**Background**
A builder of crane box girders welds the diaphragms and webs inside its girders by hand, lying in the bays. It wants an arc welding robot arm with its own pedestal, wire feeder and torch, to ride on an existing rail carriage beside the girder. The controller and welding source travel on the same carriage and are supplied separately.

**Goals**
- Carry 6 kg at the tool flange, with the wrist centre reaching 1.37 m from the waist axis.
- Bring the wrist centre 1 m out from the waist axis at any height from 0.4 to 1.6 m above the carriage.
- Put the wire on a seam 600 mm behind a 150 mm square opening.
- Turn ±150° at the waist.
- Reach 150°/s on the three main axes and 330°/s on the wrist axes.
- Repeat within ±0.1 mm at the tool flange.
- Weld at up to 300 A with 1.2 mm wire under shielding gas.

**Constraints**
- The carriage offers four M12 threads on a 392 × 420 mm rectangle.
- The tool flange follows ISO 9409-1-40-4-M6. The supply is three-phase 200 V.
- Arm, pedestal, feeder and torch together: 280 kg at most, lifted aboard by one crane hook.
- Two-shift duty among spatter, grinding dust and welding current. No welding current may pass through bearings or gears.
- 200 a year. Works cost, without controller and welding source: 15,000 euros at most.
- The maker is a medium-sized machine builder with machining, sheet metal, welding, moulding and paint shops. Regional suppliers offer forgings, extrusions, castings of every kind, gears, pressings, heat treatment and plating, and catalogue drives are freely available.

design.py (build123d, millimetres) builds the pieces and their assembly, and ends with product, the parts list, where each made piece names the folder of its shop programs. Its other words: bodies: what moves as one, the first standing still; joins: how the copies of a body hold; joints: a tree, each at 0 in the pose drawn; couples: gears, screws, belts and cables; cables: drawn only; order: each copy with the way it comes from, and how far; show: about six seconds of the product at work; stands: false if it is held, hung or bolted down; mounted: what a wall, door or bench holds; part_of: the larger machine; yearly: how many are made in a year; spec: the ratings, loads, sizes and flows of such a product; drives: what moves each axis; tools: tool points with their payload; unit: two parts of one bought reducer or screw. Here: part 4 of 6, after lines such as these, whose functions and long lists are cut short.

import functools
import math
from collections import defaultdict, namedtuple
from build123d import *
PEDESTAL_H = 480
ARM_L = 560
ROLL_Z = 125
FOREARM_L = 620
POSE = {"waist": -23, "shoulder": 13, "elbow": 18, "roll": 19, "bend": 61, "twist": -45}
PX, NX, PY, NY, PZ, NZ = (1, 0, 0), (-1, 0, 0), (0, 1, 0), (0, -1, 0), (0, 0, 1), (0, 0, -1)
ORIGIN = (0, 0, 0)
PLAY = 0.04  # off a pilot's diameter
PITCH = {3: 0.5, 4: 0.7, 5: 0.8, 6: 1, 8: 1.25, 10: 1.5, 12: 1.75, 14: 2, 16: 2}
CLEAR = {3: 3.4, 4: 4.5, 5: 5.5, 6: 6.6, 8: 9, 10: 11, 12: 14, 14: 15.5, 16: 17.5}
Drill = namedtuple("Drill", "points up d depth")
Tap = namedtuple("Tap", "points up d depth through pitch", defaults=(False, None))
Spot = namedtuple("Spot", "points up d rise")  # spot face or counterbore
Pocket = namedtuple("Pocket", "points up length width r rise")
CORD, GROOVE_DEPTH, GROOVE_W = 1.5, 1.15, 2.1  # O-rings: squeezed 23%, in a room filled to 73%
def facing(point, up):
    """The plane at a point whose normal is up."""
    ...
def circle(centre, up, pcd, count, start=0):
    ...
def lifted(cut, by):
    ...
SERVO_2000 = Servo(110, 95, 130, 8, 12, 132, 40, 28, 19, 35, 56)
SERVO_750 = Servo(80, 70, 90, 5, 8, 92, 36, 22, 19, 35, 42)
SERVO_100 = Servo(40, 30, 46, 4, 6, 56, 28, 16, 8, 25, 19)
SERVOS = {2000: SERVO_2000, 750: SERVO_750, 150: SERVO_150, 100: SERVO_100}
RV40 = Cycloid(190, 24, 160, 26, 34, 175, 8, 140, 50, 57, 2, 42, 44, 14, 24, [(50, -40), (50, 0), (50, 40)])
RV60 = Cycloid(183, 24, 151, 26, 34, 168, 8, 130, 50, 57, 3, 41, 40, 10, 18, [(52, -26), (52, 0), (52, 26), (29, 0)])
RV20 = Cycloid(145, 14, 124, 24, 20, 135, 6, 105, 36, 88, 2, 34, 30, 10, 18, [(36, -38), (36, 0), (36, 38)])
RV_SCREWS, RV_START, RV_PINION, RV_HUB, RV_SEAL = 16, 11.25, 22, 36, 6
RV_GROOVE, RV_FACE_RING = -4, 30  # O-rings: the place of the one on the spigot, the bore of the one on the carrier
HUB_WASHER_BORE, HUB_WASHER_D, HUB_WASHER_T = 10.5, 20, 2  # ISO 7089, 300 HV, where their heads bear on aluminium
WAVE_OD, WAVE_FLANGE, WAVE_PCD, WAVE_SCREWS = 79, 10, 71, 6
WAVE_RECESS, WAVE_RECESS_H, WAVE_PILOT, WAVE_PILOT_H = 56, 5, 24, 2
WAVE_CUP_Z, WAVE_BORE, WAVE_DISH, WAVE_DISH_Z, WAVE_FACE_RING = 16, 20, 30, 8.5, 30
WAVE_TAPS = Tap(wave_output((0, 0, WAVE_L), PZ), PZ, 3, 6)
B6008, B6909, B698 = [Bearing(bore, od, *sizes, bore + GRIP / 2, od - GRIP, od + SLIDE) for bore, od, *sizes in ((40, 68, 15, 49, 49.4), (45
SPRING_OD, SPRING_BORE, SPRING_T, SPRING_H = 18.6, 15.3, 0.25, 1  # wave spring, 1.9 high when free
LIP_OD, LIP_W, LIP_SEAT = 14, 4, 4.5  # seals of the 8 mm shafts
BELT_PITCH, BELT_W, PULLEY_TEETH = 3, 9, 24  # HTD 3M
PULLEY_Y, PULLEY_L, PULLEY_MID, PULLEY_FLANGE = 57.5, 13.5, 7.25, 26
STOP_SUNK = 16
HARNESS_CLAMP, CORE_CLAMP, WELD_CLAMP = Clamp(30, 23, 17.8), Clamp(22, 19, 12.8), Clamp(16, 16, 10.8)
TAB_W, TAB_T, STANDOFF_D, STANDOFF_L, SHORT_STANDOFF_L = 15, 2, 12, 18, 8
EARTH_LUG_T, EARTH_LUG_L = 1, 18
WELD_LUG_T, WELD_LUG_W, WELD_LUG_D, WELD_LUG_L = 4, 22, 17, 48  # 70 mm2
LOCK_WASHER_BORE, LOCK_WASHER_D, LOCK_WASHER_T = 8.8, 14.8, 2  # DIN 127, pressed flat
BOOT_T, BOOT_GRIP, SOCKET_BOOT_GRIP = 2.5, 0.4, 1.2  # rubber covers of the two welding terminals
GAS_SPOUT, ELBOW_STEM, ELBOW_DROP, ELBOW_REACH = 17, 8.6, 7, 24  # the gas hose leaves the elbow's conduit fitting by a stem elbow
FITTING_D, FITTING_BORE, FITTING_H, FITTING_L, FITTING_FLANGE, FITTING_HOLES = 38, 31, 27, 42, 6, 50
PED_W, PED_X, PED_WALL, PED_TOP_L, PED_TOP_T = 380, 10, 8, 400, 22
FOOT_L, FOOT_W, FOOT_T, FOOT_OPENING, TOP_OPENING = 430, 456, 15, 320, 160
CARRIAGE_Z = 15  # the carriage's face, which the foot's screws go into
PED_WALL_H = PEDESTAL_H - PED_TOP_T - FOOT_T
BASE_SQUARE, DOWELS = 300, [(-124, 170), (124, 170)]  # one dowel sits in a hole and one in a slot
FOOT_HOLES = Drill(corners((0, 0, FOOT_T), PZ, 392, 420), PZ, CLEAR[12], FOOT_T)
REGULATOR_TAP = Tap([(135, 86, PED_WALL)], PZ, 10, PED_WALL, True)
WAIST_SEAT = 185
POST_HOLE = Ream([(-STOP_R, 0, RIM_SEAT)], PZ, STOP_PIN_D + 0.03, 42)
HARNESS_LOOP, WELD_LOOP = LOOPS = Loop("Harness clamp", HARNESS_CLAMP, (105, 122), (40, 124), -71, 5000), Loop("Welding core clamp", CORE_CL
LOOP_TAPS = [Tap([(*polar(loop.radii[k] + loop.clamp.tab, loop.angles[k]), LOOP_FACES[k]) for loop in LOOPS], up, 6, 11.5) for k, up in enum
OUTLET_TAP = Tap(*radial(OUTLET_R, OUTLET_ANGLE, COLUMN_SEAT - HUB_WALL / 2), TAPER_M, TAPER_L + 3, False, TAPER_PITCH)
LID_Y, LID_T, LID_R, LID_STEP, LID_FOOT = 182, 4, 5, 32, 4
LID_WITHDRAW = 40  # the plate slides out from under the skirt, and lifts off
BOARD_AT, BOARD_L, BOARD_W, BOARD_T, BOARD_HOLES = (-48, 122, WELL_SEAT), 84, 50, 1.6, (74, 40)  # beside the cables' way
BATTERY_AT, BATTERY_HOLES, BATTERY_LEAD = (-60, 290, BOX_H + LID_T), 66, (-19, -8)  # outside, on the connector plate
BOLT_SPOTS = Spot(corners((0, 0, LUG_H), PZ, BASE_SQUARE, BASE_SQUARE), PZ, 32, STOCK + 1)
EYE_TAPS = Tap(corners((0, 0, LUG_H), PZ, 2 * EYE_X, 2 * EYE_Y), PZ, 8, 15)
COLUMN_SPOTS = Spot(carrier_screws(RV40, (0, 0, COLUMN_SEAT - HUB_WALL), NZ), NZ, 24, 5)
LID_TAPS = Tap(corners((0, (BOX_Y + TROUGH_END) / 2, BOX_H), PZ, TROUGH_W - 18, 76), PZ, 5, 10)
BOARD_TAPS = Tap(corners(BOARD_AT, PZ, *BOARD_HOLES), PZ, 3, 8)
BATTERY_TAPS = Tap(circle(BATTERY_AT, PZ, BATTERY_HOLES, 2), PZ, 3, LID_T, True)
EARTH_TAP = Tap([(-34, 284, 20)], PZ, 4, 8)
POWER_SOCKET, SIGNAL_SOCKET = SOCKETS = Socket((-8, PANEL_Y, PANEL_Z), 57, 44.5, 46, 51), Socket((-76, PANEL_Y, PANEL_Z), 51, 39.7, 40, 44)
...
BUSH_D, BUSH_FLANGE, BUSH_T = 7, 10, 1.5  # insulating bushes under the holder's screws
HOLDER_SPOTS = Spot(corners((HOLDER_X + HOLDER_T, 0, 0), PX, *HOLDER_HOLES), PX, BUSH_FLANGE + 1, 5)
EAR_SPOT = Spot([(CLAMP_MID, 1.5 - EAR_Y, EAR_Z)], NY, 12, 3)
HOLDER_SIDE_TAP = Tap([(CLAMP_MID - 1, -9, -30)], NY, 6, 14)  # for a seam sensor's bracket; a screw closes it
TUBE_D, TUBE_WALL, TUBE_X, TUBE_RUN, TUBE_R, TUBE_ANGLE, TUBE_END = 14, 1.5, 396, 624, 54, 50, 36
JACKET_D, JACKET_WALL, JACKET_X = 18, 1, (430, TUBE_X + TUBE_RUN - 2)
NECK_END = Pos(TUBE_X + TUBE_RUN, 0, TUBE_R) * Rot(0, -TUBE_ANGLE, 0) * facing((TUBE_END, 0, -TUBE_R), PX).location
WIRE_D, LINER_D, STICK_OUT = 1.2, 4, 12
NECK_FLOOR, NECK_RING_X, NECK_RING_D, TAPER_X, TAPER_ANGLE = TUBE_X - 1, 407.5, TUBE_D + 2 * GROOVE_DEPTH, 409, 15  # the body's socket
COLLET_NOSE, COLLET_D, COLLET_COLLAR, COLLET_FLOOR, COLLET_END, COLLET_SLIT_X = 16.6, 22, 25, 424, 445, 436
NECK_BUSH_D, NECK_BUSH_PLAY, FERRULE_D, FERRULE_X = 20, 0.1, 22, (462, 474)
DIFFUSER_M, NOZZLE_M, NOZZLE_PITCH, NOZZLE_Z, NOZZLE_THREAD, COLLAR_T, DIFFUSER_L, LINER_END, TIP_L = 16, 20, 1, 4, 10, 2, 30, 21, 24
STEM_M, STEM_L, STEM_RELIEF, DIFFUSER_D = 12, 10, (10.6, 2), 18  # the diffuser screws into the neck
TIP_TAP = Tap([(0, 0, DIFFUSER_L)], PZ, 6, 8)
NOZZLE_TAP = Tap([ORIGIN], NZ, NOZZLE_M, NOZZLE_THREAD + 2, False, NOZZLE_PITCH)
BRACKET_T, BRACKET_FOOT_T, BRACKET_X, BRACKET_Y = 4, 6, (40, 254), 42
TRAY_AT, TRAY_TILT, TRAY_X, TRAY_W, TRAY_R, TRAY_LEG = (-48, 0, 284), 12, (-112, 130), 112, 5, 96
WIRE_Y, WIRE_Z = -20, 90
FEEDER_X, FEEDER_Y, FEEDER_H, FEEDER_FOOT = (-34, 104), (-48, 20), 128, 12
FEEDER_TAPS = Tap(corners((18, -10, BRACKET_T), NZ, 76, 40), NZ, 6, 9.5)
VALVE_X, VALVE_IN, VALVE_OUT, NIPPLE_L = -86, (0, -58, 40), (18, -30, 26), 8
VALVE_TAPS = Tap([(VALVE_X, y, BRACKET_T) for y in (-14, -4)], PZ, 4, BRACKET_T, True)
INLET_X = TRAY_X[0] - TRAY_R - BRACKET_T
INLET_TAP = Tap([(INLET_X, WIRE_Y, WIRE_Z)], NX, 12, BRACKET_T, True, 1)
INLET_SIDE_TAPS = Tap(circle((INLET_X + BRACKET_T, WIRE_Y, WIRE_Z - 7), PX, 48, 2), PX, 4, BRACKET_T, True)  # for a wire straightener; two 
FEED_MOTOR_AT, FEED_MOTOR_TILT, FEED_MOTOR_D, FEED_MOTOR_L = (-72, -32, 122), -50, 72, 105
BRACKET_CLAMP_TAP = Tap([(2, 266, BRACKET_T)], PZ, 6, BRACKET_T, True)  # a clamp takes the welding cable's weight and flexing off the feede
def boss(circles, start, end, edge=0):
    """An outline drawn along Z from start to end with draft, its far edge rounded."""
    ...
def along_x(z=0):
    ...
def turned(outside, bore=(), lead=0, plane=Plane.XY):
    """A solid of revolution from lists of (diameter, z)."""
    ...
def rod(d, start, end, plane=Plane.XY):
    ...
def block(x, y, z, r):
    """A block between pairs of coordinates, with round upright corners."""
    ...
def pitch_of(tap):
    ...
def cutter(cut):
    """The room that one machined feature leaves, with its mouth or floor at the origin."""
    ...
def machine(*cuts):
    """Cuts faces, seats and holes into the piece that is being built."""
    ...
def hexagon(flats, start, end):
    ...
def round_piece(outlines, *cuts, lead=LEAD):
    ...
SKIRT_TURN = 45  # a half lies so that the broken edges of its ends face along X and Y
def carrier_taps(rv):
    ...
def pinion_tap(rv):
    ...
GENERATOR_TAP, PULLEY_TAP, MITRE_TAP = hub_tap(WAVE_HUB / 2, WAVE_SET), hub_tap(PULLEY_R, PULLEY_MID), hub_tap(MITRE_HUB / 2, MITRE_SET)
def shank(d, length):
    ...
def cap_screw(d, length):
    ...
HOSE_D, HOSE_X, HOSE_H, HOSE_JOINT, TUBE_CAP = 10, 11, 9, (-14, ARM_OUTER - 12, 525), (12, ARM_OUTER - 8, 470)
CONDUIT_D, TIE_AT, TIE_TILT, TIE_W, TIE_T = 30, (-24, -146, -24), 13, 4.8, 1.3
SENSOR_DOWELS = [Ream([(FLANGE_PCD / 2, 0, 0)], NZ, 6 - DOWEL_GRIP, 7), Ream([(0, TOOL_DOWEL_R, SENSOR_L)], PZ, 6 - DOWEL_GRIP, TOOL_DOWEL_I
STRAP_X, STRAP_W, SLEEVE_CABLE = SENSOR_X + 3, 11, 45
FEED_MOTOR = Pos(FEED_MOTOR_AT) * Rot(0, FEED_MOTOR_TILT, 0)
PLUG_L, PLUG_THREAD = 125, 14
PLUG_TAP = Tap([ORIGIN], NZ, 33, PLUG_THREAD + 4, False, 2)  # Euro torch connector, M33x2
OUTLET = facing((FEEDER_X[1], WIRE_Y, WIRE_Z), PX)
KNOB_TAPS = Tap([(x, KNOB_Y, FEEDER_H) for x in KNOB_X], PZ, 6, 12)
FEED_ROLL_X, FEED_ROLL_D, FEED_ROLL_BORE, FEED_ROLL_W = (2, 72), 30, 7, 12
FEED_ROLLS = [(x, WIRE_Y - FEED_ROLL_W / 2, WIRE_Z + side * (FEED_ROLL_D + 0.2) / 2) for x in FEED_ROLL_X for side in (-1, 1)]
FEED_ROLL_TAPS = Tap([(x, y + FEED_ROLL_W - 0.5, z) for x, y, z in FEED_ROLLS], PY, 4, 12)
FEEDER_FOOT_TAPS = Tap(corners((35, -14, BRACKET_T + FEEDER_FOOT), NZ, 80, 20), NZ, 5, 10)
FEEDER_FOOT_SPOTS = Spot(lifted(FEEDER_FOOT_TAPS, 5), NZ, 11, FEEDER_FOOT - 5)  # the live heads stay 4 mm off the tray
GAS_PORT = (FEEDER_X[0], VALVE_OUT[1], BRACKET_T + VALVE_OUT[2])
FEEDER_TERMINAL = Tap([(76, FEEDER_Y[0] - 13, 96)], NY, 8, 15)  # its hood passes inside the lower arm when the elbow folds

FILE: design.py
TERMINAL = facing(FEEDER_TERMINAL.points[0], NY).location * Rot(0, 0, 250)
POST_D, POST_LIP = 30, 3  # the lug lies between two lips of the post, and can't turn
WORM_WHEEL = facing((8, FEEDER_Y[0], 52), NY)
FEED_MOTOR_HOLES = Drill(circle(ORIGIN, NZ, 58, 2, 90), NZ, CLEAR[6], FEED_MOTOR_L - 4)
FEED_MOTOR_TAPS = Tap([tuple((FEED_MOTOR * Pos(point)).position) for point in FEED_MOTOR_HOLES.points], tuple(FEED_MOTOR.z_axis.direction), 6, 11)


def make_feeder_body():
    with BuildPart() as body:
        add(block((-100, 0), (6, FEEDER_Y[1]), (60, FEEDER_H), 3))
        add(block(FEEDER_X, FEEDER_Y, (BRACKET_T + FEEDER_FOOT, FEEDER_H), 6))
        add([block((x, x + 6), (FEEDER_Y[0] - 6, FEEDER_Y[0] + 5), (62, FEEDER_H - 2), 2) for x in (40, 58, 76)])
        add(turned([(70, -2), (70, 12), (36, 16), (36, 20)], lead=2, plane=WORM_WHEEL))  # worm wheel housing
        add([cap_screw(4, 6).moved(WORM_WHEEL.location * Pos(point)) for point in circle((0, 0, 12), PZ, 56, 3, 90)])  # its cover's screws
        add(turned([(40, -70), (40, -26), (FEED_MOTOR_D + 2, -14), (FEED_MOTOR_D + 2, 0)]).moved(FEED_MOTOR))
        add(turned([(22, 16), (22, 41)], [(0, 38), (9, 38), (9, 41)], 1, facing((0, 0, -12), NY)).moved(FEED_MOTOR))  # boss on the motor's neck
        add([rod(PLUG_TAP.d, -1, PLUG_THREAD, OUTLET), rod(11, -1, NIPPLE_L, facing(GAS_PORT, NX))])
        add(rod(POST_D, -14, POST_LIP).moved(TERMINAL))
        add(cutter(Pocket([], PZ, 2 * POST_D, WELD_LUG_W + 0.4, 1, POST_LIP)).moved(TERMINAL), mode=Mode.SUBTRACT)
        machine(Pocket([(x, FEED_ROLLS[0][1], WIRE_Z) for x in FEED_ROLL_X], PY, FEED_ROLL_D + 4, 2 * FEED_ROLL_D + 4, FEED_ROLL_D / 2 + 2, FEEDER_Y[1] - FEED_ROLLS[0][1]))
        add(rod(LINER_D + 0.2, INLET_X - FEEDER_X[1], PLUG_THREAD, OUTLET), mode=Mode.SUBTRACT)
        add([rod(FEED_ROLL_BORE, -FEED_ROLL_W, 0, facing(point, PY)) for point in FEED_ROLL_TAPS.points])
        add([cutter(FEED_MOTOR_TAPS).moved(FEED_MOTOR * Pos(point)) for point in FEED_MOTOR_HOLES.points], mode=Mode.SUBTRACT)
        machine(KNOB_TAPS, FEEDER_FOOT_TAPS, FEED_ROLL_TAPS, FEEDER_TERMINAL)
    return body.part


def make_terminal_hood():
    """It is pushed over post and screw; its slit sleeve snaps round the lug's barrel."""
    post, palm, barrel, axis, rim, top = POST_D - BOOT_GRIP, WELD_LUG_W / 2 + 0.5, WELD_LUG_D - BOOT_GRIP, along_x(WELD_LUG_T / 2), -6.5, 12
    with BuildPart() as hood:
        add([boss([(x, 0, post / 2 + BOOT_T) for x in (0, 14)], rim, top + BOOT_T, 2), rod(barrel + 2 * BOOT_T, 0, WELD_LUG_L + 6, axis)])
        add([rod(post, rim, top), block((0, 23), (-palm, palm), (rim, top), 2), rod(barrel, 0, WELD_LUG_L + 6, axis)], mode=Mode.SUBTRACT)
        add(block((0, WELD_LUG_L + 8), (0.5 - barrel / 2, barrel / 2 - 0.5), (-barrel, WELD_LUG_T / 2), 0.5), mode=Mode.SUBTRACT)
        split(bisect_by=Plane.XY.offset(rim))
    return hood.part


def make_feeder_foot():
    with BuildPart() as foot:
        add(block((FEEDER_X[0] - 4, FEEDER_X[1] + 4), (FEEDER_Y[0] - 4, FEEDER_Y[1] + 4), (BRACKET_T, BRACKET_T + FEEDER_FOOT), 6))
        machine(FEEDER_TAPS, FEEDER_FOOT_SPOTS, Drill(FEEDER_FOOT_TAPS.points, PZ, CLEAR[5], FEEDER_FOOT))
    return foot.part


def make_feeder_motor():
    end = FEED_MOTOR_L
    return round_piece(([(FEED_MOTOR_D, 0), (FEED_MOTOR_D, end - 12), (FEED_MOTOR_D + 3, end - 12), (FEED_MOTOR_D + 3, end - 3), (30, end), (30, end + 6)], []),
                       FEED_MOTOR_HOLES, Spot(lifted(FEED_MOTOR_HOLES, -FEED_MOTOR_HOLES.depth), PZ, 11, 4), lead=1)


def make_feed_roll():
    middle, groove = FEED_ROLL_W / 2, 0.7
    rim = [(FEED_ROLL_D, 0), (FEED_ROLL_D, middle - groove), (FEED_ROLL_D - 2 * groove, middle), (FEED_ROLL_D, middle + groove), (FEED_ROLL_D, FEED_ROLL_W)]
    return round_piece((rim, [(FEED_ROLL_BORE + PLAY, 0), (FEED_ROLL_BORE + PLAY, FEED_ROLL_W)]), lead=0)


def make_pressure_knob():
    return round_piece(([*shank(6, 10), (9, 0), (9, 14), (19, 18), (21, 46)], []), lead=1)


def make_torch_plug():
    return round_piece(([(56, 0), (56, 36), (40, 44), (34, 48), (34, 76), (46, 84), (46, PLUG_L - 22), (50, PLUG_L - 22), (50, PLUG_L)], []), PLUG_TAP, lead=2)


def make_gas_valve():
    with BuildPart() as valve:
        add([block((-16, 16), (-56, 12), (0, 4), 3), block((-18, 18), (-58, -22), (0, 54), 4)])
        add([rod(12, 0, 8, facing((0, -58, 18), NY)), rod(11, 0, NIPPLE_L, facing(VALVE_IN, NY)), rod(11, 0, NIPPLE_L, facing(VALVE_OUT, PX))])
        machine(Drill([(0, y, 0) for _, y, _ in VALVE_TAPS.points], NZ, CLEAR[4], 4))
    return valve.part


def make_wire_inlet():
    with BuildPart() as inlet:
        add([turned([(12, -6), (12, 0), (15, 0), (15, 14), (21, 14), (21, 40), (16, 44)]), hexagon(19, 0, 8)])
        Hole(2)
    return inlet.part


# ================================================================ where the pieces go, in the order of assembly
PEDESTAL = Pos(PED_X, 0, CARRIAGE_Z)
BASE = Pos(0, 0, CARRIAGE_Z + PEDESTAL_H)
TURRET = BASE * Rot(0, 0, POSE["waist"])
LOWER_ARM = TURRET * Pos(shoulder(0)) * Rot(0, POSE["shoulder"], 0)
ELBOW = LOWER_ARM * Pos(0, 0, ARM_L) * Rot(0, POSE["elbow"], 0)
FOREARM = ELBOW * Pos(roll(0)) * Rot(POSE["roll"], 0, 0)
WRIST = FOREARM * Pos(FOREARM_L, 0, 0) * Rot(0, POSE["bend"], 0)
TOOL = WRIST * Rot(POSE["twist"], 0, 0)
FEEDER = ELBOW * Pos(TRAY_AT) * Rot(0, -TRAY_TILT, 0)
VALVE = FEEDER * Pos(VALVE_X, 0, BRACKET_T)
FRAMES = {"base": BASE, "turret": TURRET, "lower arm": LOWER_ARM, "elbow": ELBOW, "forearm": FOREARM, "wrist": WRIST, "tool": TOOL}
FLIP = Rot(180, 0, 0)
places, bodies, joins = defaultdict(list), defaultdict(list), []


def at(frame, point, up=PZ):
    return frame * facing(point, up).location


def up_axis(axis, z):
    return axis * Pos(0, 0, z)


def spot(frame, point=ORIGIN):
    return [round(v, 4) for v in (frame * Pos(point)).position]


def way(frame, up=PZ):
    return [round(v, 7) for v in (frame * Pos(up)).position - frame.position]


def fit(piece, body, *locations):
    """Places copies of a piece on a body, and gives their names."""
    names = [f"{piece}-{len(places[piece]) + k + 1}" for k in range(len(locations))]
    places[piece] += locations
    bodies[body] += names
    return names


def put(names, frame=None, up=PZ, travel=60):
    return {"put": names, "from": way(frame, up), "travel": travel} if frame else {"put": names}


def group(name, steps, frame=None, up=PZ, travel=60):
    return [{"group": name, "steps": steps}, put(["@" + name], frame, up, travel)]


def screws(piece, body, holes, grip, frame=None, sunk=3):
    """A screw in each of the holes, its head grip above their mouths."""
    frame = frame or FRAMES[body]
    return put(fit(piece, body, *[at(frame, point, holes.up) for point in lifted(holes, grip)]), frame, holes.up, int(piece.rpartition("x")[2]) + sunk)


def hub_screw(body, hub, tap):
    return screws("Thread lock set screw M4x6", body, tap, 6 - tap.depth, hub)


def bearing(size, place, body, shaft, housing=None):
    """A ball bearing, pressed on its shaft, a (copy, body); the outer ring floats unless it is pressed into a housing."""
    outer, inner = fit(f"Bearing {size} outer ring", body, place), fit(f"Bearing {size} inner ring", shaft[1], place)
    joins.append([*inner, shaft[0], "press"])
    if housing:
        joins.append([*outer, housing, "press"])
    return outer + inner


def motor(watts, body, joint, place):
    return [name for part, on in (("stator", body), ("brake", body), ("encoder", body), ("rotor", f"{joint} rotor")) for name in fit(f"Servo {watts} W {part}", on, place)]


def cycloid(size, rv, place, case, carrier):
    return (fit(f"{size} reducer case", case, place) + fit(f"{size} reducer carrier", carrier, place * Rot(0, 0, CARRIER_TURN[carrier, case]))
            + fit(f"{size} reducer seal", case, up_axis(place, rv.nose - RV_SEAL)) + fit(f"{size} reducer O-ring", case, up_axis(place, RV_GROOVE)))


def carrier_ring(rv, unit, body):
    """Closes the bore of the reducer's carrier."""
    return put(fit(f"O-ring {RV_FACE_RING}", body, up_axis(unit, rv.out + GROOVE_DEPTH / 2)), unit, NZ, 20)


def main_motor(joint, watts, size, rv, unit, body):
    """The motor gets the reducer's pinion on the bench, and goes in with it."""
    on, tap = f"{joint} rotor", pinion_tap(rv)
    return [put(fit(f"O-ring {SERVOS[watts].pilot}", body, up_axis(unit, GROOVE_DEPTH / 2 - rv.motor)), unit, NZ, 20),
            *group(f"{joint} motor", [put(motor(watts, body, joint, up_axis(unit, -rv.motor))), put(fit(f"{size} reducer pinion", on, unit), unit, PZ, 40),
                                      screws("Thread lock set screw M6x8", on, tap, 8 - tap.depth, unit)], unit, NZ, rv.motor + rv.out + 60)]


def shaft_seal(body, housing, axis, z):
    seal = fit("Shaft seal", body, up_axis(axis, z))
    joins.append([*seal, housing, "press"])
    return put(seal, axis, PZ, 15)


def circlip(body, axis, groove):
    return put(fit("Circlip", body, at(axis, groove.points[0], groove.up)), axis, groove.up, 10)


def wrist_shaft(piece, body, axis, start, end, far_seat):
    """The fixed bearing and its circlip, then the shaft from the other side, the spring and the second bearing: no press force goes through the balls."""
    shaft, second = (f"{piece}-1", body), far_seat - B698.width
    return [put(bearing(698, at(axis, MITRE_GROOVE.points[0]), "wrist", shaft), axis, NZ, 12), circlip("wrist", axis, MITRE_GROOVE), put(fit(piece, body, up_axis(axis, start)), axis, PZ, end - start),
            put(fit("Wave spring", "wrist", up_axis(axis, second - SPRING_H)), axis, PZ, 25), put(bearing(698, up_axis(axis, second), "wrist", shaft), axis, PZ, 25)]


def face_ring(bore, body, axis, z, up, travel=10):
    """An O-ring in the recess of a face that lies at z on the axis."""
    return put(fit(f"O-ring {bore}", body, up_axis(axis, z - up[2] * GROOVE_DEPTH / 2)), axis, up, travel)


def buffers(joint, holes):
    return [put(fit(f"{joint.title()} stop buffer", "turret", *[at(TURRET, point, holes.up) for point in lifted(holes, STOP_SUNK)]), TURRET, holes.up),
            put(fit(f"Thread lock {joint} stop screw", "turret", *[at(TURRET, point, holes.up) for point in holes.points]), TURRET, holes.up, 90)]


def earth(name, body, tap, frame=None):
    return [put(fit("Earth lug", body, EARTH_LUGS[name]), EARTH_LUGS[name], PZ, 20), screws("Earth screw M4x6", body, tap, EARTH_LUG_T, frame)]


def hub_screws(spots):
    return [put(fit("Hub washer", "lower arm", *[at(LOWER_ARM, point, NY) for point in spots.points]), LOWER_ARM, NY, 70), screws("Cap screw M10x35", "lower arm", spots, HUB_WASHER_T, sunk=70)]


def raised_clamp(piece, body, place, spacer="Clamp spacer", rise=STANDOFF_L, screw="M6x30"):
    """A cable clamp on a spacer."""
    return [put(fit(spacer, body, up_axis(place, -rise)), place), put(fit(piece, body, place), place),
            put(fit(f"Thread lock cap screw {screw}", body, up_axis(place, TAB_T)), place)]


def welding_terminal(body, place):
    return [put(fit(piece, body, up_axis(place, z)), place, PZ, 20)
            for piece, z in (("Welding lug", 0), ("Lock washer", WELD_LUG_T), ("Terminal bolt", WELD_LUG_T + LOCK_WASHER_T))]  # 12 N m


def plugs(body, holes):
    return put(fit("Grease plug", body, *[at(FRAMES[body], point, holes.up) for point in holes.points]), FRAMES[body], holes.up, 12)


def glands(body, holes, frame, piece="Cable gland"):
    return put(fit(piece, body, *[at(frame, point, holes.up) for point in holes.points]), frame, holes.up, 12)


def wrist_motor(joint, watts, place):
    on, pulley = f"{joint} rotor", place * Pos(0, 0, PULLEY_Y - MOTOR_Y)
    return group(f"{joint} motor", [put(fit("Motor plate", "forearm", place)), put(motor(watts, "forearm", joint, place), place, NZ, 30),
                                    screws("Thread lock cap screw M4x10", "forearm", PLATE_MOTOR_TAPS, SERVO_100.flange, place),
                                    put(fit("Pulley", on, pulley), place, PZ, 20), hub_screw(on, pulley, PULLEY_TAP)], place, PZ, 125)


CARRIER_TURN = {("base", "turret"): POSE["waist"], ("lower arm", "turret"): 180 - POSE["shoulder"], ("lower arm", "elbow"): POSE["elbow"]}
WALLS = [PEDESTAL * Pos(0, 0, FOOT_T + PED_WALL_H / 2) * Rot(0, 0, turn) * at(Location(), (-PED_WALL / 2, PED_WALL - PED_W / 2, 0), NY) for turn in (0, 90, 180, 270)]
HALVES = [TURRET, TURRET * Rot(0, 0, 180)]
BOARD = at(BASE, BOARD_AT) * Rot(0, 0, 180)
CHEEKS = [at(ELBOW, (0, y, 0), NY) for y in (-BRACKET_Y, BRACKET_Y + BRACKET_T)]
WAIST_UNIT = at(TURRET, (0, 0, WAIST_SEAT), NZ) * Rot(0, 0, 180)
SHOULDER_UNIT = at(TURRET, shoulder(SHOULDER_SEAT), NY) * Rot(0, 0, 180)
ELBOW_UNIT = at(ELBOW, (0, ELBOW_SEAT, 0), NY)
ROLL_AXIS, SHAFT_AXIS, TWIST_AXIS, TOOL_AXIS = at(ELBOW, roll(0), PX), at(FOREARM, ORIGIN, PX), at(WRIST, ORIGIN, PX), at(TOOL, ORIGIN, PX)
ROLL_UNIT, BEND_UNIT, TWIST_UNIT = ROLL_AXIS * Pos(0, 0, ROLL_INPUT), at(FOREARM, (FOREARM_L, -CHEEK_Y, 0), PY), TWIST_AXIS * Pos(0, 0, TWIST_INPUT)
ROLL_MOTOR = ROLL_UNIT * Pos(0, 0, -ADAPTER_T) * Rot(0, 0, 90)
BEND_MOTOR, TWIST_MOTOR = at(FOREARM, (FOREARM_L - BEND_BELT, -MOTOR_Y, 0), NY), at(FOREARM, (FOREARM_L - TWIST_BELT, MOTOR_Y, 0), PY) * Rot(0, 0, 180)
BEND_AXIS, CROSS_AXIS, TRUNNION_AXIS = at(FOREARM, (FOREARM_L, 0, 0), NY), at(WRIST, ORIGIN, PY) * Rot(0, 0, 180), at(WRIST, ORIGIN, PY)
TURRET_FITTING = TURRET * Pos(*DECK_FITTING, DECK_Z) * Rot(0, 0, DECK_HEADING)
PORT = at(ELBOW, (0, PORT_Y, 0), NY)
ELBOW_FITTING = PORT * Pos(*PORT_FITTING, PORT_T) * Rot(0, 0, PORT_HEADING)
TORCH = at(TOOL, (0, 0, TORCH_Z), PX)
TORCH_END = TOOL * Pos(0, 0, TORCH_Z) * NECK_END
GAS_ELBOW = at(ELBOW_FITTING, (-GAS_SPOUT, 0, FITTING_H), PX) * Rot(0, 0, 180)

EARTH_LUGS = {name: at(frame, tap.points[0], tap.up) * Rot(0, 0, turn) for name, frame, tap, turn in (
    ("base", BASE, EARTH_TAP, 90), ("lid", BASE, LID_EARTH, -90), ("turret", TURRET, TURRET_EARTH, 0), ("elbow", ELBOW, ELBOW_EARTH, 215), ("forearm", FOREARM, FOREARM_EARTH, 180))}
WELDING_SOCKET = at(BASE, LID_CURRENT.points[0], PY)
WELDING_LUGS = [at(WELDING_SOCKET, CURRENT_TAP.points[0], NY) * Rot(0, 0, -90), FEEDER * TERMINAL]
BASE_CLAMPS = [at(BASE, point) * Rot(0, 0, loop.angles[0] + 180) for loop, point in zip(LOOPS, LOOP_TAPS[0].points)]
TURRET_CLAMPS = [at(TURRET, point, NZ) * Rot(0, 0, 180 - loop.angles[1]) for loop, point in zip(LOOPS, LOOP_TAPS[1].points)]
SPLICE_CLAMP = at(TURRET, lifted(SPLICE_TAP, STANDOFF_L)[0], NZ) * Rot(0, 0, 180 - SPLICE_ANGLE)
SPLICE = at(SPLICE_CLAMP, (CORE_CLAMP.tab, 0, CORE_CLAMP.h), PY) * Rot(0, 0, 180)
ARM_CLAMPS = [at(LOWER_ARM, point, NY) * Rot(0, 0, turn) for point, turn in zip(lifted(ARM_CLAMP_TAPS, STANDOFF_L), (190, 15))]  # the upper one leans back, toward the middle of the elbow's travel
BRACKET_CLAMP = at(CHEEKS[0], lifted(BRACKET_CLAMP_TAP, SHORT_STANDOFF_L)[0]) * Rot(0, 0, 180)
ROLL_COUPLING = up_axis(SHAFT_AXIS, ROLL_OUTPUT)

# Cap screws are class 12.9, zinc flake coated to ISO 10683 with a friction of 0.12 to 0.18.
# On the reducers they go on degreased faces at 2 N m (M3), 4.5 (M4), 15 (M6), 37 (M8), 65 (M10) and 180 (M14).
order = [
    # pedestal
    put(fit("Pedestal foot", "base", PEDESTAL)),
    *[put(fit("Pedestal wall", "base", wall), wall) for wall in WALLS[:3]],
    put(fit("Pedestal rear wall", "base", WALLS[3]), WALLS[3]),
    put(fit("Pedestal top", "base", up_axis(BASE, -PED_TOP_T)), BASE),
    put(fit("Carriage screw", "base", *[PEDESTAL * Pos(point) for point in FOOT_HOLES.points]), BASE),
    put(fit("Gas regulator", "base", at(WALLS[3], REGULATOR_TAP.points[0])), WALLS[3], PZ, 12),
    put(fit("Base dowel", "base", *[BASE * Pos(x, y, -10) for x, y in DOWELS]), BASE),
    # base and waist
    *group("base", [
        put(fit("Base", "base", BASE)),
        put(fit("Stop pin", "base", at(BASE, lifted(POST_HOLE, -POST_HOLE.depth)[0])), BASE),
        carrier_ring(RV40, WAIST_UNIT, "base"),
        *[put(fit(loop.piece, "base", place), BASE) for loop, place in zip(LOOPS, BASE_CLAMPS)],
        screws("Thread lock cap screw M6x12", "base", LOOP_TAPS[0], TAB_T),
        *earth("base", "base", EARTH_TAP),
        glands("base", OUTLET_TAP._replace(points=lifted(OUTLET_TAP, 2)), BASE, "Taper plug"),  # it binds a little short of flush
        put(fit("Battery board", "base", BOARD), BASE),
        screws("Cap screw M3x8", "base", BOARD_TAPS, BOARD_T)])[:1],
    *group("waist", [
        put(fit("Turret", "turret", TURRET)),
        put(cycloid("Large", RV40, WAIST_UNIT, "turret", "base"), WAIST_UNIT),
        screws("Cap screw M8x35", "turret", WAIST_CASE_TAPS, RV40.flange),
        *buffers("waist", WAIST_STOP_TAP),
        *earth("turret", "turret", TURRET_EARTH),
        *[put(fit(loop.piece, "turret", place), place) for loop, place in zip(LOOPS, TURRET_CLAMPS)],
        screws("Thread lock cap screw M6x12", "turret", LOOP_TAPS[1], TAB_T),
        *raised_clamp(WELD_LOOP.piece, "turret", SPLICE_CLAMP),
        put(fit("Welding splice", "turret", SPLICE), SPLICE, NZ, 45),
        put(["@base"], BASE, NZ, 80),
        screws("Cap screw M14x40", "base", COLUMN_SPOTS, 0)], BASE),
    put(fit("Base washer", "base", *[at(BASE, point) for point in BOLT_SPOTS.points]), BASE, PZ, 45),
    put(fit("Base bolt", "base", *[at(BASE, point) for point in lifted(BOLT_SPOTS, 3)]), BASE, PZ, 85),
    *[step for half in (0, 1) for step in (
        *group(f"skirt {half + 1}", [put(fit("Skirt", "turret", HALVES[half] * Rot(0, 0, -SKIRT_TURN))), put(fit("Seam strip", "turret", HALVES[1 - half]), HALVES[half], PX, 10)])[:1],
        put([f"@skirt {half + 1}"], TURRET, NY, 250) | ({} if half else {"turn": {"at": spot(BASE), "axis": way(BASE), "angle": 180}}),  # the first is slid round, behind the connector box
        *[screws("Thread lock button screw M5x10", "turret", tap, SKIRT_T) for tap in SKIRT_TAPS[4 * half:4 * half + 4]])],
    *[screws("Thread lock button screw M4x6", "turret", tap, SKIRT_T, half) for half in HALVES for tap in STRIP_TAPS],
    *[{"put": fit("Lifting eye", "base", at(BASE, (x, y, z))), "path": [[0, 0, 20], [x, y, 0]]} for x, y, z in EYE_TAPS.points],
    *group("connector plate", [
        put(fit("Connector plate", "base", BASE)),
        *earth("lid", "base", LID_EARTH),
        put(fit("Power connector", "base", at(BASE, POWER_SOCKET.at, PY)) + fit("Signal connector", "base", at(BASE, SIGNAL_SOCKET.at, PY)), BASE, PY),
        screws("Cap screw M3x8", "base", SOCKET_TAPS, 3),
        put(fit("Welding socket", "base", WELDING_SOCKET), BASE, PY),
        *welding_terminal("base", WELDING_LUGS[0]),
        put(fit("Socket boot", "base", WELDING_SOCKET), BASE, NY, 75),
        glands("base", LID_UNIONS, BASE, "Hose union"),
        put(fit("Encoder battery", "base", at(BASE, BATTERY_AT)), BASE),
        screws("Cap screw M3x8", "base", BATTERY_TAPS, 2)])[:1],
    {"put": ["@connector plate"], "path": [[0, 0, 1], [0, LID_WITHDRAW, 0], [0, 0, 90]]},
    screws("Thread lock button screw M5x12", "base", LID_TAPS, LID_T),
    *main_motor("waist", 750, "Large", RV40, WAIST_UNIT, "turret"),
    screws("Cap screw M5x16", "turret", WAIST_MOTOR_TAPS, SERVO_750.flange),
    plugs("turret", WAIST_FILL),
    glands("turret", DECK_GLANDS, TURRET),
    glands("turret", DECK_UNIONS, TURRET, "Hose union"),
    put(fit("Conduit fitting", "turret", TURRET_FITTING), BASE, PZ, 20),
    screws("Cap screw M4x12", "turret", DECK_TAPS, FITTING_FLANGE),
    # shoulder
    put(cycloid("Shoulder", RV60, SHOULDER_UNIT, "turret", "lower arm"), SHOULDER_UNIT, PZ, 70),
    screws("Cap screw M8x35", "turret", SHOULDER_CASE_TAPS, RV60.flange),
    *main_motor("shoulder", 2000, "Shoulder", RV60, SHOULDER_UNIT, "turret"),
    screws("Cap screw M8x25", "turret", SHOULDER_MOTOR_TAPS, SERVO_2000.flange),
    plugs("turret", SHOULDER_FILL),
    put(fit("Turret lifting eye", "turret", at(TURRET, TURRET_EYE_TAP.points[0])), TURRET, PZ, 40),
    *group("motor guard", [
        put(fit("Right guard", "turret", at(TURRET, (0, -GUARD_Y - GUARD_T, 0), PY) * Rot(0, 0, 180))),
        put(fit("Left guard", "turret", at(TURRET, (0, GUARD_Y + GUARD_T, 0), NY)), TURRET, PY)], TURRET, NX, 150),
    *[screws("Thread lock button screw M5x10", "turret", taps, GUARD_T) for taps in GUARD_TAPS],
    *buffers("shoulder", SHOULDER_STOP_TAPS),
    *group("lower arm", [put(fit("Lower arm", "lower arm", LOWER_ARM)), carrier_ring(RV60, SHOULDER_UNIT, "lower arm"), carrier_ring(RV20, ELBOW_UNIT, "lower arm")], LOWER_ARM, NY),
    *hub_screws(ARM_SPOTS[0]),
    plugs("lower arm", ARM_DRAINS),
    put(fit("Stop pad", "lower arm", at(LOWER_ARM, ELBOW_STOP, PY)), LOWER_ARM, PY),
    screws("Cap screw M8x30", "lower arm", ELBOW_STOP_TAPS, STOP_PAD_SEAT),
    put(fit("Hose clip", "lower arm", *[at(LOWER_ARM, point, NY) for point in CLIP_TAPS.points]), LOWER_ARM, NY),
    screws("Cap screw M5x25", "lower arm", CLIP_TAPS, 17),
    # elbow and roll spindle, built upright on the bench
    *group("elbow", [
        put(fit("Elbow housing", "elbow", ELBOW)),
        *group("roll bearings", [
            put(fit("Roll housing", "elbow", ROLL_AXIS)),
            put(fit("Roll seal", "elbow", up_axis(ROLL_AXIS, SEAL_X + 1)), ELBOW, NX, 100),
            put(bearing(6909, up_axis(ROLL_AXIS, BEARING_X[1]), "elbow", ("Roll shaft-1", "forearm"), "Roll housing-1"), ELBOW, NX, 95),
            put(fit("Outer spacer", "elbow", up_axis(ROLL_AXIS, BEARING_X[1] - SPACER_L)), ELBOW, NX, 80),
            put(fit("Inner spacer", "forearm", up_axis(ROLL_AXIS, BEARING_X[1] - SPACER_L)), ELBOW, NX, 80),
            put(bearing(6008, up_axis(ROLL_AXIS, BEARING_X[0]), "elbow", ("Roll shaft-1", "forearm"), "Roll housing-1"), ELBOW, NX, 20),
            put(fit("Bearing retainer", "elbow", up_axis(ROLL_AXIS, BEARING_X[0] - RETAINER_T)), ELBOW, NX, 10),
            screws("Thread lock cap screw M4x10", "elbow", SLEEVE_TAPS, SLEEVE_X - BEARING_X[0] + RETAINER_T, ROLL_AXIS)], ELBOW, PX, 80),
        screws("Cap screw M5x50", "elbow", RING_SPOTS, 0, ROLL_AXIS),
        *[screws("Thread lock button screw M4x6", "elbow", tap, 0, ROLL_AXIS) for tap in RING_SIDE_TAPS],
        # a tube through the reducer's seat backs the inner rings and their spacer while the shaft is pressed in; the nut's wrench comes the same way
        *group("forearm", [
            put(fit("Forearm", "forearm", FOREARM)),
            *earth("forearm", "forearm", FOREARM_EARTH),
            put(fit("Roll shaft", "forearm", SHAFT_AXIS), FOREARM, NX, 10),
            screws("Cap screw M6x25", "forearm", NECK_TAPS, SHAFT_FLANGE),
            put(fit("Window grommet", "forearm", SHAFT_AXIS), SHAFT_AXIS, PY, 20),
            put(fit("Roll key", "forearm", at(SHAFT_AXIS, ROLL_SHAFT_CUTS[2].points[0], PY)), SHAFT_AXIS, PY, 10)], FOREARM, PX, 280),
        put(fit("Lock nut", "forearm", up_axis(SHAFT_AXIS, BEARING_X[0]) * FLIP), ELBOW, NX, 185),
        put(cycloid("Small", RV20, ELBOW_UNIT, "elbow", "lower arm"), ELBOW_UNIT),
        screws("Cap screw M6x25", "elbow", ELBOW_CASE_TAPS, RV20.flange)], ELBOW, PY),
    *hub_screws(ARM_SPOTS[1]),
    *[step for place in ARM_CLAMPS for step in raised_clamp("Welding cable clamp", "lower arm", place)],
    *main_motor("elbow", 750, "Small", RV20, ELBOW_UNIT, "elbow"),
    screws("Cap screw M5x16", "elbow", ELBOW_MOTOR_TAPS, SERVO_750.flange),
    plugs("elbow", ELBOW_FILL),
    glands("elbow", ELBOW_GLAND, ELBOW),
    # roll drive
    *earth("elbow", "elbow", ELBOW_EARTH),
    *group("roll reducer", [
        put(fit("Strain wave 100 housing", "elbow", ROLL_UNIT) + fit("Strain wave 100 output", "forearm", up_axis(SHAFT_AXIS, ROLL_INPUT))),
        face_ring(WAVE_FACE_RING, "forearm", SHAFT_AXIS, ROLL_OUTPUT, PZ),
        put(fit("Roll coupling", "forearm", ROLL_COUPLING), ELBOW, PX, 10),
        screws("Cap screw M3x14", "forearm", WAVE_TAPS, COUPLING_T, up_axis(SHAFT_AXIS, ROLL_INPUT)),
        put(fit("Clamp ring", "forearm", ROLL_COUPLING), ELBOW, PX, 40),
        put(fit("Ring peg", "forearm", at(ROLL_COUPLING, lifted(PEG_SPOT, -PEG_L)[0], PX)), ROLL_COUPLING, PX, 20),
        screws("Cap screw M6x20", "forearm", CLAMP_RING_SPOTS, 0, ROLL_COUPLING),  # left slack
        face_ring(WAVE_RECESS, "elbow", ROLL_UNIT, 0, NZ)], ELBOW, NX, 85),
    *group("roll motor", [
        put(fit("Motor adapter", "elbow", ROLL_UNIT)),
        face_ring(SERVO_100.pilot, "elbow", ROLL_UNIT, -ADAPTER_T, NZ),
        put(motor(150, "elbow", "roll", ROLL_MOTOR), ELBOW, NX, 30),
        screws("Cap screw M4x12", "elbow", ADAPTER_TAPS, SERVO_100.flange, ROLL_UNIT),
        put(fit("Wave generator 100", "roll rotor", ROLL_UNIT * Rot(0, 0, 90)), ELBOW, PX, 20),
        hub_screw("roll rotor", ROLL_UNIT * Rot(0, 0, 90), GENERATOR_TAP)], ELBOW, NX, 30),
    screws("Cap screw M4x25", "elbow", ROLL_CASE_TAPS, WAVE_FLANGE + ADAPTER_T),
    glands("elbow", KEY_PORTS, ELBOW, "Port plug"),  # once the clamp ring's screws have been tightened through the ports
    put(fit("Rear cap", "elbow", at(ELBOW, (ELBOW_REAR, 0, ROLL_Z + CAP_RISE), NX) * Rot(0, 0, 180)), ELBOW, NX, 130),
    screws("Cap screw M4x12", "elbow", CAP_TAPS, CAP_FLANGE_T),
    *group("conduit plate", [
        put(fit("Conduit plate", "elbow", PORT)),
        put(fit("Harness junction", "elbow", at(PORT, (JUNCTION_X, PORT_Z, 0), NZ)), PORT, NZ, 10),
        screws("Cap screw M3x25", "elbow", JUNCTION_TAPS, JUNCTION_H, PORT)], PORT, PZ, 40),
    screws("Thread lock button screw M4x10", "elbow", PORT_TAPS, PORT_T),
    put(fit("Branch fitting", "elbow", ELBOW_FITTING), PORT, PZ, 20),
    screws("Thread lock cap screw M4x10", "elbow", PORT_PLATE_TAPS, FITTING_FLANGE, PORT),
    put(fit("Hose elbow", "elbow", GAS_ELBOW), GAS_ELBOW, NZ, 12),
    # bend
    *group("wrist body", [
        put(fit("Wrist body", "wrist", WRIST)),
        plugs("wrist", MITRE_PLUGS),
        put(fit("Wave spring", "wrist", at(WRIST, PILOT_SEAT.points[0], NY)), WRIST, NY, 15)], WRIST, PX, 120),
    *group("bend reducer", [
        put(fit("Strain wave 100 housing", "forearm", BEND_UNIT) + fit("Strain wave 100 output", "wrist", up_axis(TRUNNION_AXIS, -CHEEK_Y))),
        face_ring(WAVE_FACE_RING, "wrist", TRUNNION_AXIS, WRIST_SEAT, PZ)], WRIST, NY, 35),
    screws("Cap screw M3x14", "wrist", WAVE_TAPS, WRIST_HOLES.depth, up_axis(TRUNNION_AXIS, -CHEEK_Y)),
    face_ring(WAVE_RECESS, "forearm", BEND_UNIT, 0, NZ),
    *group("bend input", [
        put(fit("Input bearing cap", "forearm", BEND_UNIT)),
        shaft_seal("forearm", "Input bearing cap-1", BEND_AXIS, PULLEY_Y - LIP_SEAT),
        put(bearing(698, up_axis(BEND_AXIS, CHEEK_Y - SPIGOT_H), "forearm", ("Bend shaft-1", "bend input")), BEND_AXIS, NZ, 12),
        circlip("forearm", BEND_UNIT, INPUT_GROOVE),
        put(fit("Bend shaft", "bend input", up_axis(BEND_AXIS, SHAFT_END - BEND_SHAFT_L)), BEND_AXIS, PZ, BEND_SHAFT_L),
        put(fit("Wave generator 100", "bend input", BEND_UNIT), BEND_UNIT, PZ, 30),
        hub_screw("bend input", BEND_UNIT, GENERATOR_TAP),
        put(bearing(698, up_axis(BEND_AXIS, SHAFT_END - BEND_SHAFT_L), "wrist", ("Bend shaft-1", "bend input")), BEND_AXIS, NZ, 10),
        put(fit("Pulley", "bend input", up_axis(BEND_AXIS, PULLEY_Y)), BEND_AXIS, PZ, 20),
        hub_screw("bend input", up_axis(BEND_AXIS, PULLEY_Y), PULLEY_TAP)], BEND_AXIS, PZ, 45),
    screws("Cap screw M4x25", "forearm", BEND_CASE_TAPS, WAVE_FLANGE + INPUT_T),
    # twist
    face_ring(CHAMBER_D, "wrist", TRUNNION_AXIS, TRUNNION_Y, PZ, 40),
    *group("trunnion", [
        put(fit("Trunnion", "wrist", TRUNNION_AXIS)),
        shaft_seal("wrist", "Trunnion-1", CROSS_AXIS, PULLEY_Y - B698.width - SPRING_H - LIP_SEAT),
        *wrist_shaft("Cross shaft", "cross shaft", CROSS_AXIS, SHAFT_IN, SHAFT_END, PULLEY_Y),
        put(fit("Mitre gear", "cross shaft", CROSS_AXIS), CROSS_AXIS, NZ, 20),
        hub_screw("cross shaft", CROSS_AXIS, MITRE_TAP)], CROSS_AXIS),
    screws("Cap screw M3x14", "wrist", TRUNNION_TAPS, TRUNNION_T),
    put(bearing(6008, up_axis(CROSS_AXIS, JOURNAL_Y), "forearm", ("Trunnion-1", "wrist")), CROSS_AXIS, PZ, 40),
    put(fit("Bearing retainer", "forearm", at(FOREARM, (FOREARM_L, CHEEK_Y, 0), PY)), CROSS_AXIS, PZ, 25),
    screws("Thread lock cap screw M4x10", "forearm", CHEEK_TAPS, RETAINER_T),
    put(fit("Pulley", "cross shaft", up_axis(CROSS_AXIS, PULLEY_Y)), CROSS_AXIS, PZ, 20),
    hub_screw("cross shaft", up_axis(CROSS_AXIS, PULLEY_Y), PULLEY_TAP),
    face_ring(WAVE_RECESS, "wrist", TWIST_AXIS, WRIST_END, PZ),
    *group("twist input", [
        put(fit("Twist cartridge", "wrist", TWIST_AXIS)),
        put(fit("Grease dam", "wrist", up_axis(TWIST_AXIS, DAM_X)), TWIST_AXIS, NZ, 25),
        *wrist_shaft("Twist shaft", "twist input", TWIST_AXIS, SHAFT_IN, SHAFT_IN + TWIST_SHAFT_L, CARTRIDGE_END),
        put(fit("Mitre gear", "twist input", TWIST_AXIS), TWIST_AXIS, NZ, 20),
        hub_screw("twist input", TWIST_AXIS, MITRE_TAP),
        put(fit("Wave generator 50", "twist input", TWIST_UNIT), TWIST_AXIS, PZ, 20),
        hub_screw("twist input", TWIST_UNIT, GENERATOR_TAP)], TWIST_AXIS, PZ, 155),
    *group("twist reducer", [
        put(fit("Strain wave 50 housing", "wrist", TWIST_UNIT) + fit("Strain wave 50 output", "tool", up_axis(TOOL_AXIS, TWIST_INPUT))),
        face_ring(WAVE_RECESS, "wrist", TWIST_UNIT, 0, NZ)], TWIST_AXIS, PZ, 25),
    screws("Cap screw M4x25", "wrist", TWIST_CASE_TAPS, WAVE_FLANGE + CARTRIDGE_HOLES.depth),
    # wrist motors, belts and covers
    *wrist_motor("bend", 150, BEND_MOTOR),
    screws("Cap screw M4x12", "forearm", PLATE_TAPS[0], PLATE_T),
    *wrist_motor("twist", 100, TWIST_MOTOR),
    screws("Cap screw M4x12", "forearm", PLATE_TAPS[1], PLATE_T),
    # the endless belts are laid over the pulleys with the motor plates slid in, and tensioned before the plates' screws are tightened
    {"put": fit("Bend belt", "forearm", up_axis(BEND_AXIS, PULLEY_Y + PULLEY_MID - BELT_W / 2) * Rot(0, 0, 180)), "in_place": "wound"},
    {"put": fit("Twist belt", "forearm", up_axis(TWIST_MOTOR, PULLEY_Y - MOTOR_Y + PULLEY_MID - BELT_W / 2) * Rot(0, 0, 180)), "in_place": "wound"},
    *[step for taps in COVER_TAPS for step in (put(fit("Belt cover", "forearm", at(FOREARM, (0, taps.up[1] * FORE_Y, 0), taps.up)), FOREARM, taps.up, 20), screws("Cap screw M4x20", "forearm", taps, COVER_SEAT))],
    # flange and torch
    *group("tool flange", [  # the dowel is pressed on the bench, so that no press force goes through the reducer
        put(fit("Tool flange", "tool", up_axis(TOOL_AXIS, FLANGE_X))),
        put(fit("Flange dowel", "tool", TOOL_AXIS * Pos(FLANGE_PCD / 2, 0, FLANGE_X + FLANGE_L - 7)), TOOL_AXIS, PZ, 10)], TOOL_AXIS, PZ, 10),
    screws("Cap screw M3x14", "tool", FLANGE_SPOTS, 0, up_axis(TOOL_AXIS, FLANGE_X)),
    put(fit("Sensor mount", "tool", up_axis(TOOL_AXIS, FLANGE_X + FLANGE_L)), TOOL_AXIS, PZ, 15),
    screws("Cap screw M6x20", "tool", MOUNT_SPOTS, 0, up_axis(TOOL_AXIS, FLANGE_X + FLANGE_L)),

    *group("sensor", [
        put(fit("Collision sensor", "tool", up_axis(TOOL_AXIS, SENSOR_X)) + fit("Sensor switch", "tool", up_axis(TOOL_AXIS, SENSOR_X))),
        *[put(fit(piece, "tool", at(up_axis(TOOL_AXIS, SENSOR_X), lifted(hole, -hole.depth)[0], hole.up)), TOOL_AXIS, hole.up, 10)
          for piece, hole in zip(("Flange dowel", "Insulating dowel"), SENSOR_DOWELS)]], TOOL_AXIS, PZ, 15),
    screws("Cap screw M5x25", "tool", MOUNT_TAPS, SENSOR_FLANGE, up_axis(TOOL_AXIS, FLANGE_X + FLANGE_L)),
    put(fit("Insulator", "tool", up_axis(TOOL_AXIS, HOLDER_X - INSULATOR_T)), TOOL_AXIS, PZ, 10),
    put(fit("Torch holder", "tool", TOOL), TOOL_AXIS, PZ, 10),
    put(fit("Insulating bush", "tool", *[at(TOOL, point, PX) for point in HOLDER_SPOTS.points]), TOOL_AXIS, PZ, 12),
    screws("Cap screw M5x25", "tool", HOLDER_SPOTS, BUSH_T),
    put(fit("Torch body", "tool", TORCH), TORCH, NZ, 120),
    put(fit(f"O-ring {TUBE_D}", "tool", up_axis(TORCH, NECK_RING_X + CORD / 2)), TORCH, PZ, 40),
    screws("Cap screw M6x25", "tool", EAR_SPOT, 0),
    screws("Thread lock cap screw M6x12", "tool", HOLDER_SIDE_TAP, 0),
    *group("neck", [
        put(fit("Torch neck", "tool", TOOL * Pos(0, 0, TORCH_Z))),
        put(fit("Diffuser", "tool", TORCH_END), TORCH_END, PZ, 15),
        {"put": fit("Neck sleeve", "tool", TOOL * Pos(0, 0, TORCH_Z)), "along": "Torch neck-1"},
        put(fit("Neck jacket", "tool", up_axis(TORCH, JACKET_X[0])), TORCH, NZ, TUBE_RUN),
        put(fit("Neck ferrule", "tool", up_axis(TORCH, FERRULE_X[0])), TORCH, NZ, 85),
        put(fit("Neck bush", "tool", up_axis(TORCH, COLLET_FLOOR)), TORCH, NZ, 70),
        put(fit("Neck nut", "tool", TORCH), TORCH, NZ, 70),  # loose on the neck until that is in the body
        put(fit("Neck collet", "tool", TORCH), TORCH, NZ),
        put(fit("Contact tip", "tool", up_axis(TORCH_END, DIFFUSER_L)), TORCH_END, PZ, 10),
        put(fit("Nozzle insulator", "tool", up_axis(TORCH_END, NOZZLE_Z)), TORCH_END),
        put(fit("Nozzle", "tool", up_axis(TORCH_END, NOZZLE_Z + COLLAR_T)), TORCH_END)], TORCH),
    {"put": fit("Cable strap", "tool", up_axis(TOOL_AXIS, STRAP_X)), "in_place": "tied"},
    # wire feeder
    *group("feeder bracket", [
        put(fit("Bracket foot", "elbow", ELBOW * Pos(sum(BRACKET_X) / 2, 0, ELBOW_TOP))),
        put(fit("Bracket cheek", "elbow", *CHEEKS), ELBOW),
        put(fit("Feeder tray", "elbow", FEEDER), FEEDER),
        screws("Thread lock button screw M4x6", "elbow", INLET_SIDE_TAPS, 0, FEEDER),
        put(fit("Gas valve", "elbow", VALVE), FEEDER),
        screws("Cap screw M4x8", "elbow", VALVE_TAPS, 4, FEEDER),
        *group("feeder", [
            put(fit("Feeder body", "elbow", FEEDER)),
            put(fit("Feeder foot", "elbow", FEEDER), FEEDER, NZ),
            screws("Thread lock button screw M5x12", "elbow", FEEDER_FOOT_SPOTS, 0, FEEDER, 10),
            *[put(fit("Feed roll", "elbow", at(FEEDER, point, PY)), FEEDER, PY) for point in FEED_ROLLS],
            screws("Thread lock button screw M4x10", "elbow", FEED_ROLL_TAPS, 0.5, FEEDER, 45),
            put(fit("Pressure knob", "elbow", *[at(FEEDER, point) for point in KNOB_TAPS.points]), FEEDER),
            put(fit("Feeder motor", "elbow", FEEDER * FEED_MOTOR), FEEDER * FEED_MOTOR),
            screws("Cap screw M6x110", "elbow", FEED_MOTOR_HOLES._replace(up=PZ), FEED_MOTOR_HOLES.depth, FEEDER * FEED_MOTOR)], FEEDER, PZ, 100),
        screws("Thread lock cap screw M6x12", "elbow", FEEDER_TAPS, BRACKET_T, FEEDER)], ELBOW),
    screws("Thread lock cap screw M8x20", "elbow", BRACKET_TAPS, BRACKET_FOOT_T),
    *welding_terminal("elbow", WELDING_LUGS[1]),
    put(fit("Terminal hood", "elbow", WELDING_LUGS[1]), FEEDER, NY, 30),
    *raised_clamp("Welding cable clamp", "elbow", BRACKET_CLAMP, "Short clamp spacer", SHORT_STANDOFF_L, "M6x16"),
    put(fit("Torch plug", "elbow", FEEDER * OUTLET.location), FEEDER, PX, 20),
    put(fit("Wire inlet", "elbow", at(FEEDER, INLET_TAP.points[0], NX)), FEEDER, NX, 10),
    put(fit("Hose coupling", "lower arm", *[LOWER_ARM * Pos(dx, 0, 0) * Pos(HOSE_JOINT) for dx in (-HOSE_X, HOSE_X)]), LOWER_ARM, NY),  # pushed on their hoses, which hold them
    put(fit("Tube cap", "lower arm", at(LOWER_ARM, TUBE_CAP)), LOWER_ARM, NY),
    {"put": fit("Conduit tie", "lower arm", LOWER_ARM * Pos(TIE_AT) * Rot(0, TIE_TILT, 0)), "in_place": "tied"},
]

PEDESTAL_WALLS = ["Pedestal wall-1", "Pedestal wall-2", "Pedestal wall-3", "Pedestal rear wall-1"]
joins += [[wall, other, "weld"] for k, wall in enumerate(PEDESTAL_WALLS) for other in ("Pedestal foot-1", "Pedestal top-1", PEDESTAL_WALLS[k - 1])]  # MAG
joins += [[f"Bracket cheek-{k}", other, "weld"] for k in (1, 2) for other in ("Bracket foot-1", "Feeder tray-1")]  # MAG
joins += [[f"Seam strip-{k}", f"Skirt-{k}", "weld"] for k in (1, 2)]  # spot welds, not seams
joins += [["Left guard-1", "Right guard-1", "weld"]]  # MAG, dressed flat
joins += [["Stop pin-1", "Base-1", "glue"]]  # retaining compound
joins += [["Window grommet-1", "Roll shaft-1", "glue"], ["Grease dam-1", "Twist cartridge-1", "glue"]]
joins += [["Roll coupling-1", "Roll shaft-1", "clamp"], ["Clamp ring-1", "Roll coupling-1", "clamp"], ["Ring peg-1", "Clamp ring-1", "press"]]
joins += [["Branch fitting-1", "Hose elbow-1", "press"]]  # pushed into the port's collet and seal, which are not drawn
joins += [["Welding core clamp-3", "Welding splice-1", "clamp"]]
joins += [["Socket boot-1", "Welding socket-1", "press"], ["Terminal hood-1", "Feeder body-1", "press"]]
joins += [[pin, "Collision sensor-1", "press"] for pin in ("Flange dowel-2", "Insulating dowel-1")]
joins += [["Torch holder-1", "Torch body-1", "clamp"], ["Neck collet-1", "Torch neck-1", "clamp"], ["Neck ferrule-1", "Neck jacket-1", "crimp"]]
joins += [["Base dowel-1", "Pedestal top-1", "press"], ["Base dowel-2", "Pedestal top-1", "press"], ["Flange dowel-1", "Tool flange-1", "press"], ["Roll seal-1", "Roll housing-1", "press"],
          ["Neck jacket-1", "Neck sleeve-1", "crimp"],  # swaged down on the sleeve
          ["Neck sleeve-1", "Torch neck-1", "press"],
          ["Cable strap-1", "Collision sensor-1", "tie"]]


# ================================================================ lists for the product
PALE, BLACK, ORANGE, AMBER = "#d9e0e4 paint", "#17131a paint", "#f58634 paint", "#efe2bc plastic"
STEEL, A356, AL, C45 = "mild steel S235", "aluminium A356", "aluminium 6061-T6", "steel C45"  # the foundry heat treats the links and the torch holder to T6


def threads(*cuts):
    return [{"male": False, "d": cut.d, "pitch": pitch_of(cut), "from": list(mouth), "to": list(end)}
            for cut in cuts if isinstance(cut, Tap) for mouth, end in zip(cut.points, lifted(cut, -cut.depth))]


def male(d, pitch, start, end, **more):
    return [{"male": True, "d": d, "pitch": pitch, "from": [0, 0, start], "to": [0, 0, end], **more}]


def thread_in(place, d, pitch, start, end):
    return [{"male": False, "d": d, "pitch": pitch, "from": spot(place, (0, 0, start)), "to": spot(place, (0, 0, end))}]


def made(name, material, finish, cut=(), **more):
    return {name: {"folder": name.lower().replace(" ", "_"), "material": material, "finish": finish, **({"threads": cut} if cut else {}), **more}}


def bought(name, sold_as, material, finish, grams, cut=(), **more):
    return {name: {"bought": sold_as, "material": material, "finish": finish, "grams": grams, **({"threads": cut} if cut else {}), **more}}


def servo_pieces(watts, torque, top_rpm, holds, grams):
    sold_as = f"AC servo motor 200 V {watts} W, {torque} N m at 3000 rpm, {top_rpm} rpm at most, with oil seal, 24 V brake {holds} N m and 17 bit absolute encoder"
    parts = (("stator", "aluminium", BLACK), ("brake", "steel", BLACK), ("encoder", "PBT-GF30", "dark grey plastic"), ("rotor", "steel", "bright steel"))
    return {k: v for (part, material, finish), g in zip(parts, grams) for k, v in bought(f"Servo {watts} W {part}", sold_as, material, finish, g).items()}


def cycloid_pieces(size, rv, sold_as, finish, grams):
    return {**bought(f"{size} reducer case", sold_as, "alloy steel", finish, grams[0]),
            **bought(f"{size} reducer carrier", sold_as, "alloy steel", "blackened steel", grams[1], threads(carrier_taps(rv))),
            **bought(f"{size} reducer pinion", sold_as, "alloy steel", "bright steel", grams[2], threads(pinion_tap(rv))),
            **bought(f"{size} reducer seal", sold_as, "rubber NBR", "black rubber", grams[3]),
            **bought(f"{size} reducer O-ring", sold_as, "rubber NBR", "black rubber", 1)}


def bearing_pieces(size, sold_as, grams):
    return {k: v for part, g in zip(("outer", "inner"), grams) for k, v in bought(f"Bearing {size} {part} ring", f"deep groove ball bearing {size}{sold_as}", "bearing steel", "bright steel", g).items()}


def stop_pieces(joint, stop, grams):
    return {**bought(f"{joint.title()} stop buffer", f"urethane stop buffer, sleeve {stop.buffer} x {stop.d} x {stop.shoulder - STOP_SUNK}, 95 Shore A", "polyurethane", AMBER, grams[0]),
            **bought(f"Thread lock {joint} stop screw", f"shoulder screw {stop.d} x {stop.shoulder}, M{stop.screw}, ISO 7379, 12.9", "alloy steel", "blackened steel", grams[1], male(stop.screw, PITCH[stop.screw], 0, -stop.thread))}


def wave_pieces(ratio, torque):
    sold_as = f"strain wave reducer, flat unit 20, {ratio} to 1, {torque} N m, with crossed roller bearing"
    return {**bought(f"Strain wave {ratio} housing", sold_as, "alloy steel", "grey steel", 360),
            **bought(f"Strain wave {ratio} output", sold_as, "alloy steel", "bright steel", 130, threads(WAVE_TAPS)),
            **bought(f"Wave generator {ratio}", sold_as, "alloy steel", "bright steel", 90, threads(GENERATOR_TAP))}


SOCKET_THREAD = {"male": True, "d": PLUG_TAP.d, "pitch": PLUG_TAP.pitch, "from": list(OUTLET.origin), "to": list(OUTLET.offset(PLUG_THREAD).origin)}
STANDARDS = {"Cap screw": "ISO4762", "Thread lock cap screw": "ISO4762", "Thread lock button screw": "ISO7380", "Thread lock set screw": "ISO4026", "Earth screw": "ISO4762"}
pieces = {
    **made("Pedestal foot", STEEL, BLACK), **made("Pedestal wall", STEEL, BLACK), **made("Pedestal rear wall", STEEL, BLACK), **made("Pedestal top", STEEL, BLACK),
    **made("Base", "cast iron", BLACK), **made("Connector plate", STEEL, BLACK), **made("Battery board", "FR4", "green plastic"),
    **made("Turret", "ductile iron", PALE), **made("Skirt", "steel DC01", BLACK), **made("Seam strip", "steel DC01", BLACK),
    **made("Left guard", "steel DC01", BLACK), **made("Right guard", "steel DC01", BLACK),
    **made("Lower arm", A356, PALE), **made("Elbow housing", A356, PALE), **made("Rear cap", "PC-ABS V0", "black plastic"), **made("Conduit plate", STEEL, BLACK),
    **made("Roll housing", "aluminium 7075-T6", "black anodised aluminium"), **made("Roll shaft", C45, "bright steel"), **made("Roll coupling", C45, "bright steel"), **made("Clamp ring", C45, "bright steel"),
    **made("Inner spacer", STEEL, "bright steel"), **made("Outer spacer", STEEL, "bright steel"), **made("Bearing retainer", STEEL, "zinc steel"), **made("Motor adapter", AL, "aluminium"),
    **made("Forearm", A356, PALE), **made("Belt cover", A356, ORANGE), **made("Motor plate", STEEL, "zinc steel"), **made("Input bearing cap", AL, "aluminium"),
    **made("Bend shaft", C45, "bright steel"), **made("Cross shaft", C45, "bright steel"), **made("Twist shaft", C45, "bright steel"),
    **made("Wrist body", A356, PALE), **made("Trunnion", C45, "bright steel"), **made("Twist cartridge", AL, "aluminium"),
    **made("Tool flange", C45, "nickel"), **made("Sensor mount", AL, "aluminium"), **made("Insulator", "phenolic laminate", "dark brown plastic"),
    **made("Torch holder", A356, "aluminium"), **made("Torch neck", "copper", "copper", thread_in(NECK_END, STEM_M, NOZZLE_PITCH, 0, -STEM_L - 2)),
    **made("Neck jacket", "stainless steel 304", "#4a4148 paint", set=True), **made("Neck collet", "brass C360", "brass"),
    **made("Diffuser", "brass C360", "brass", male(DIFFUSER_M, NOZZLE_PITCH, NOZZLE_Z, NOZZLE_Z + NOZZLE_THREAD) + male(STEM_M, NOZZLE_PITCH, -STEM_RELIEF[1], -STEM_L) + threads(TIP_TAP)),
    **made("Nozzle", "brass C360", "brass", threads(NOZZLE_TAP)),
    **made("Bracket foot", STEEL, BLACK), **made("Bracket cheek", STEEL, BLACK), **made("Feeder tray", STEEL, BLACK),
    **servo_pieces(2000, 6.4, 4500, 8, (4600, 1100, 250, 2000)), **servo_pieces(750, 2.4, 4500, 3.2, (1600, 650, 120, 830)),
    **servo_pieces(150, 0.48, 6700, 0.48, (370, 200, 40, 140)), **servo_pieces(100, 0.32, 6700, 0.32, (300, 200, 40, 110)),
    **cycloid_pieces("Large", RV40, "cycloidal reducer size 40E, 121 to 1, 412 N m, with angular contact main bearings", "blackened steel", (3200, 5700, 370, 30)),
    **cycloid_pieces("Shoulder", RV60, "cycloidal reducer size 60N, 121 to 1, 600 N m, with angular contact main bearings", "blackened steel", (3300, 5200, 370, 30)),
    **cycloid_pieces("Small", RV20, "cycloidal reducer size 20E, 121 to 1, 167 N m, with angular contact main bearings", PALE, (1500, 2800, 380, 20)),
    **wave_pieces(100, 28), **wave_pieces(50, 17),
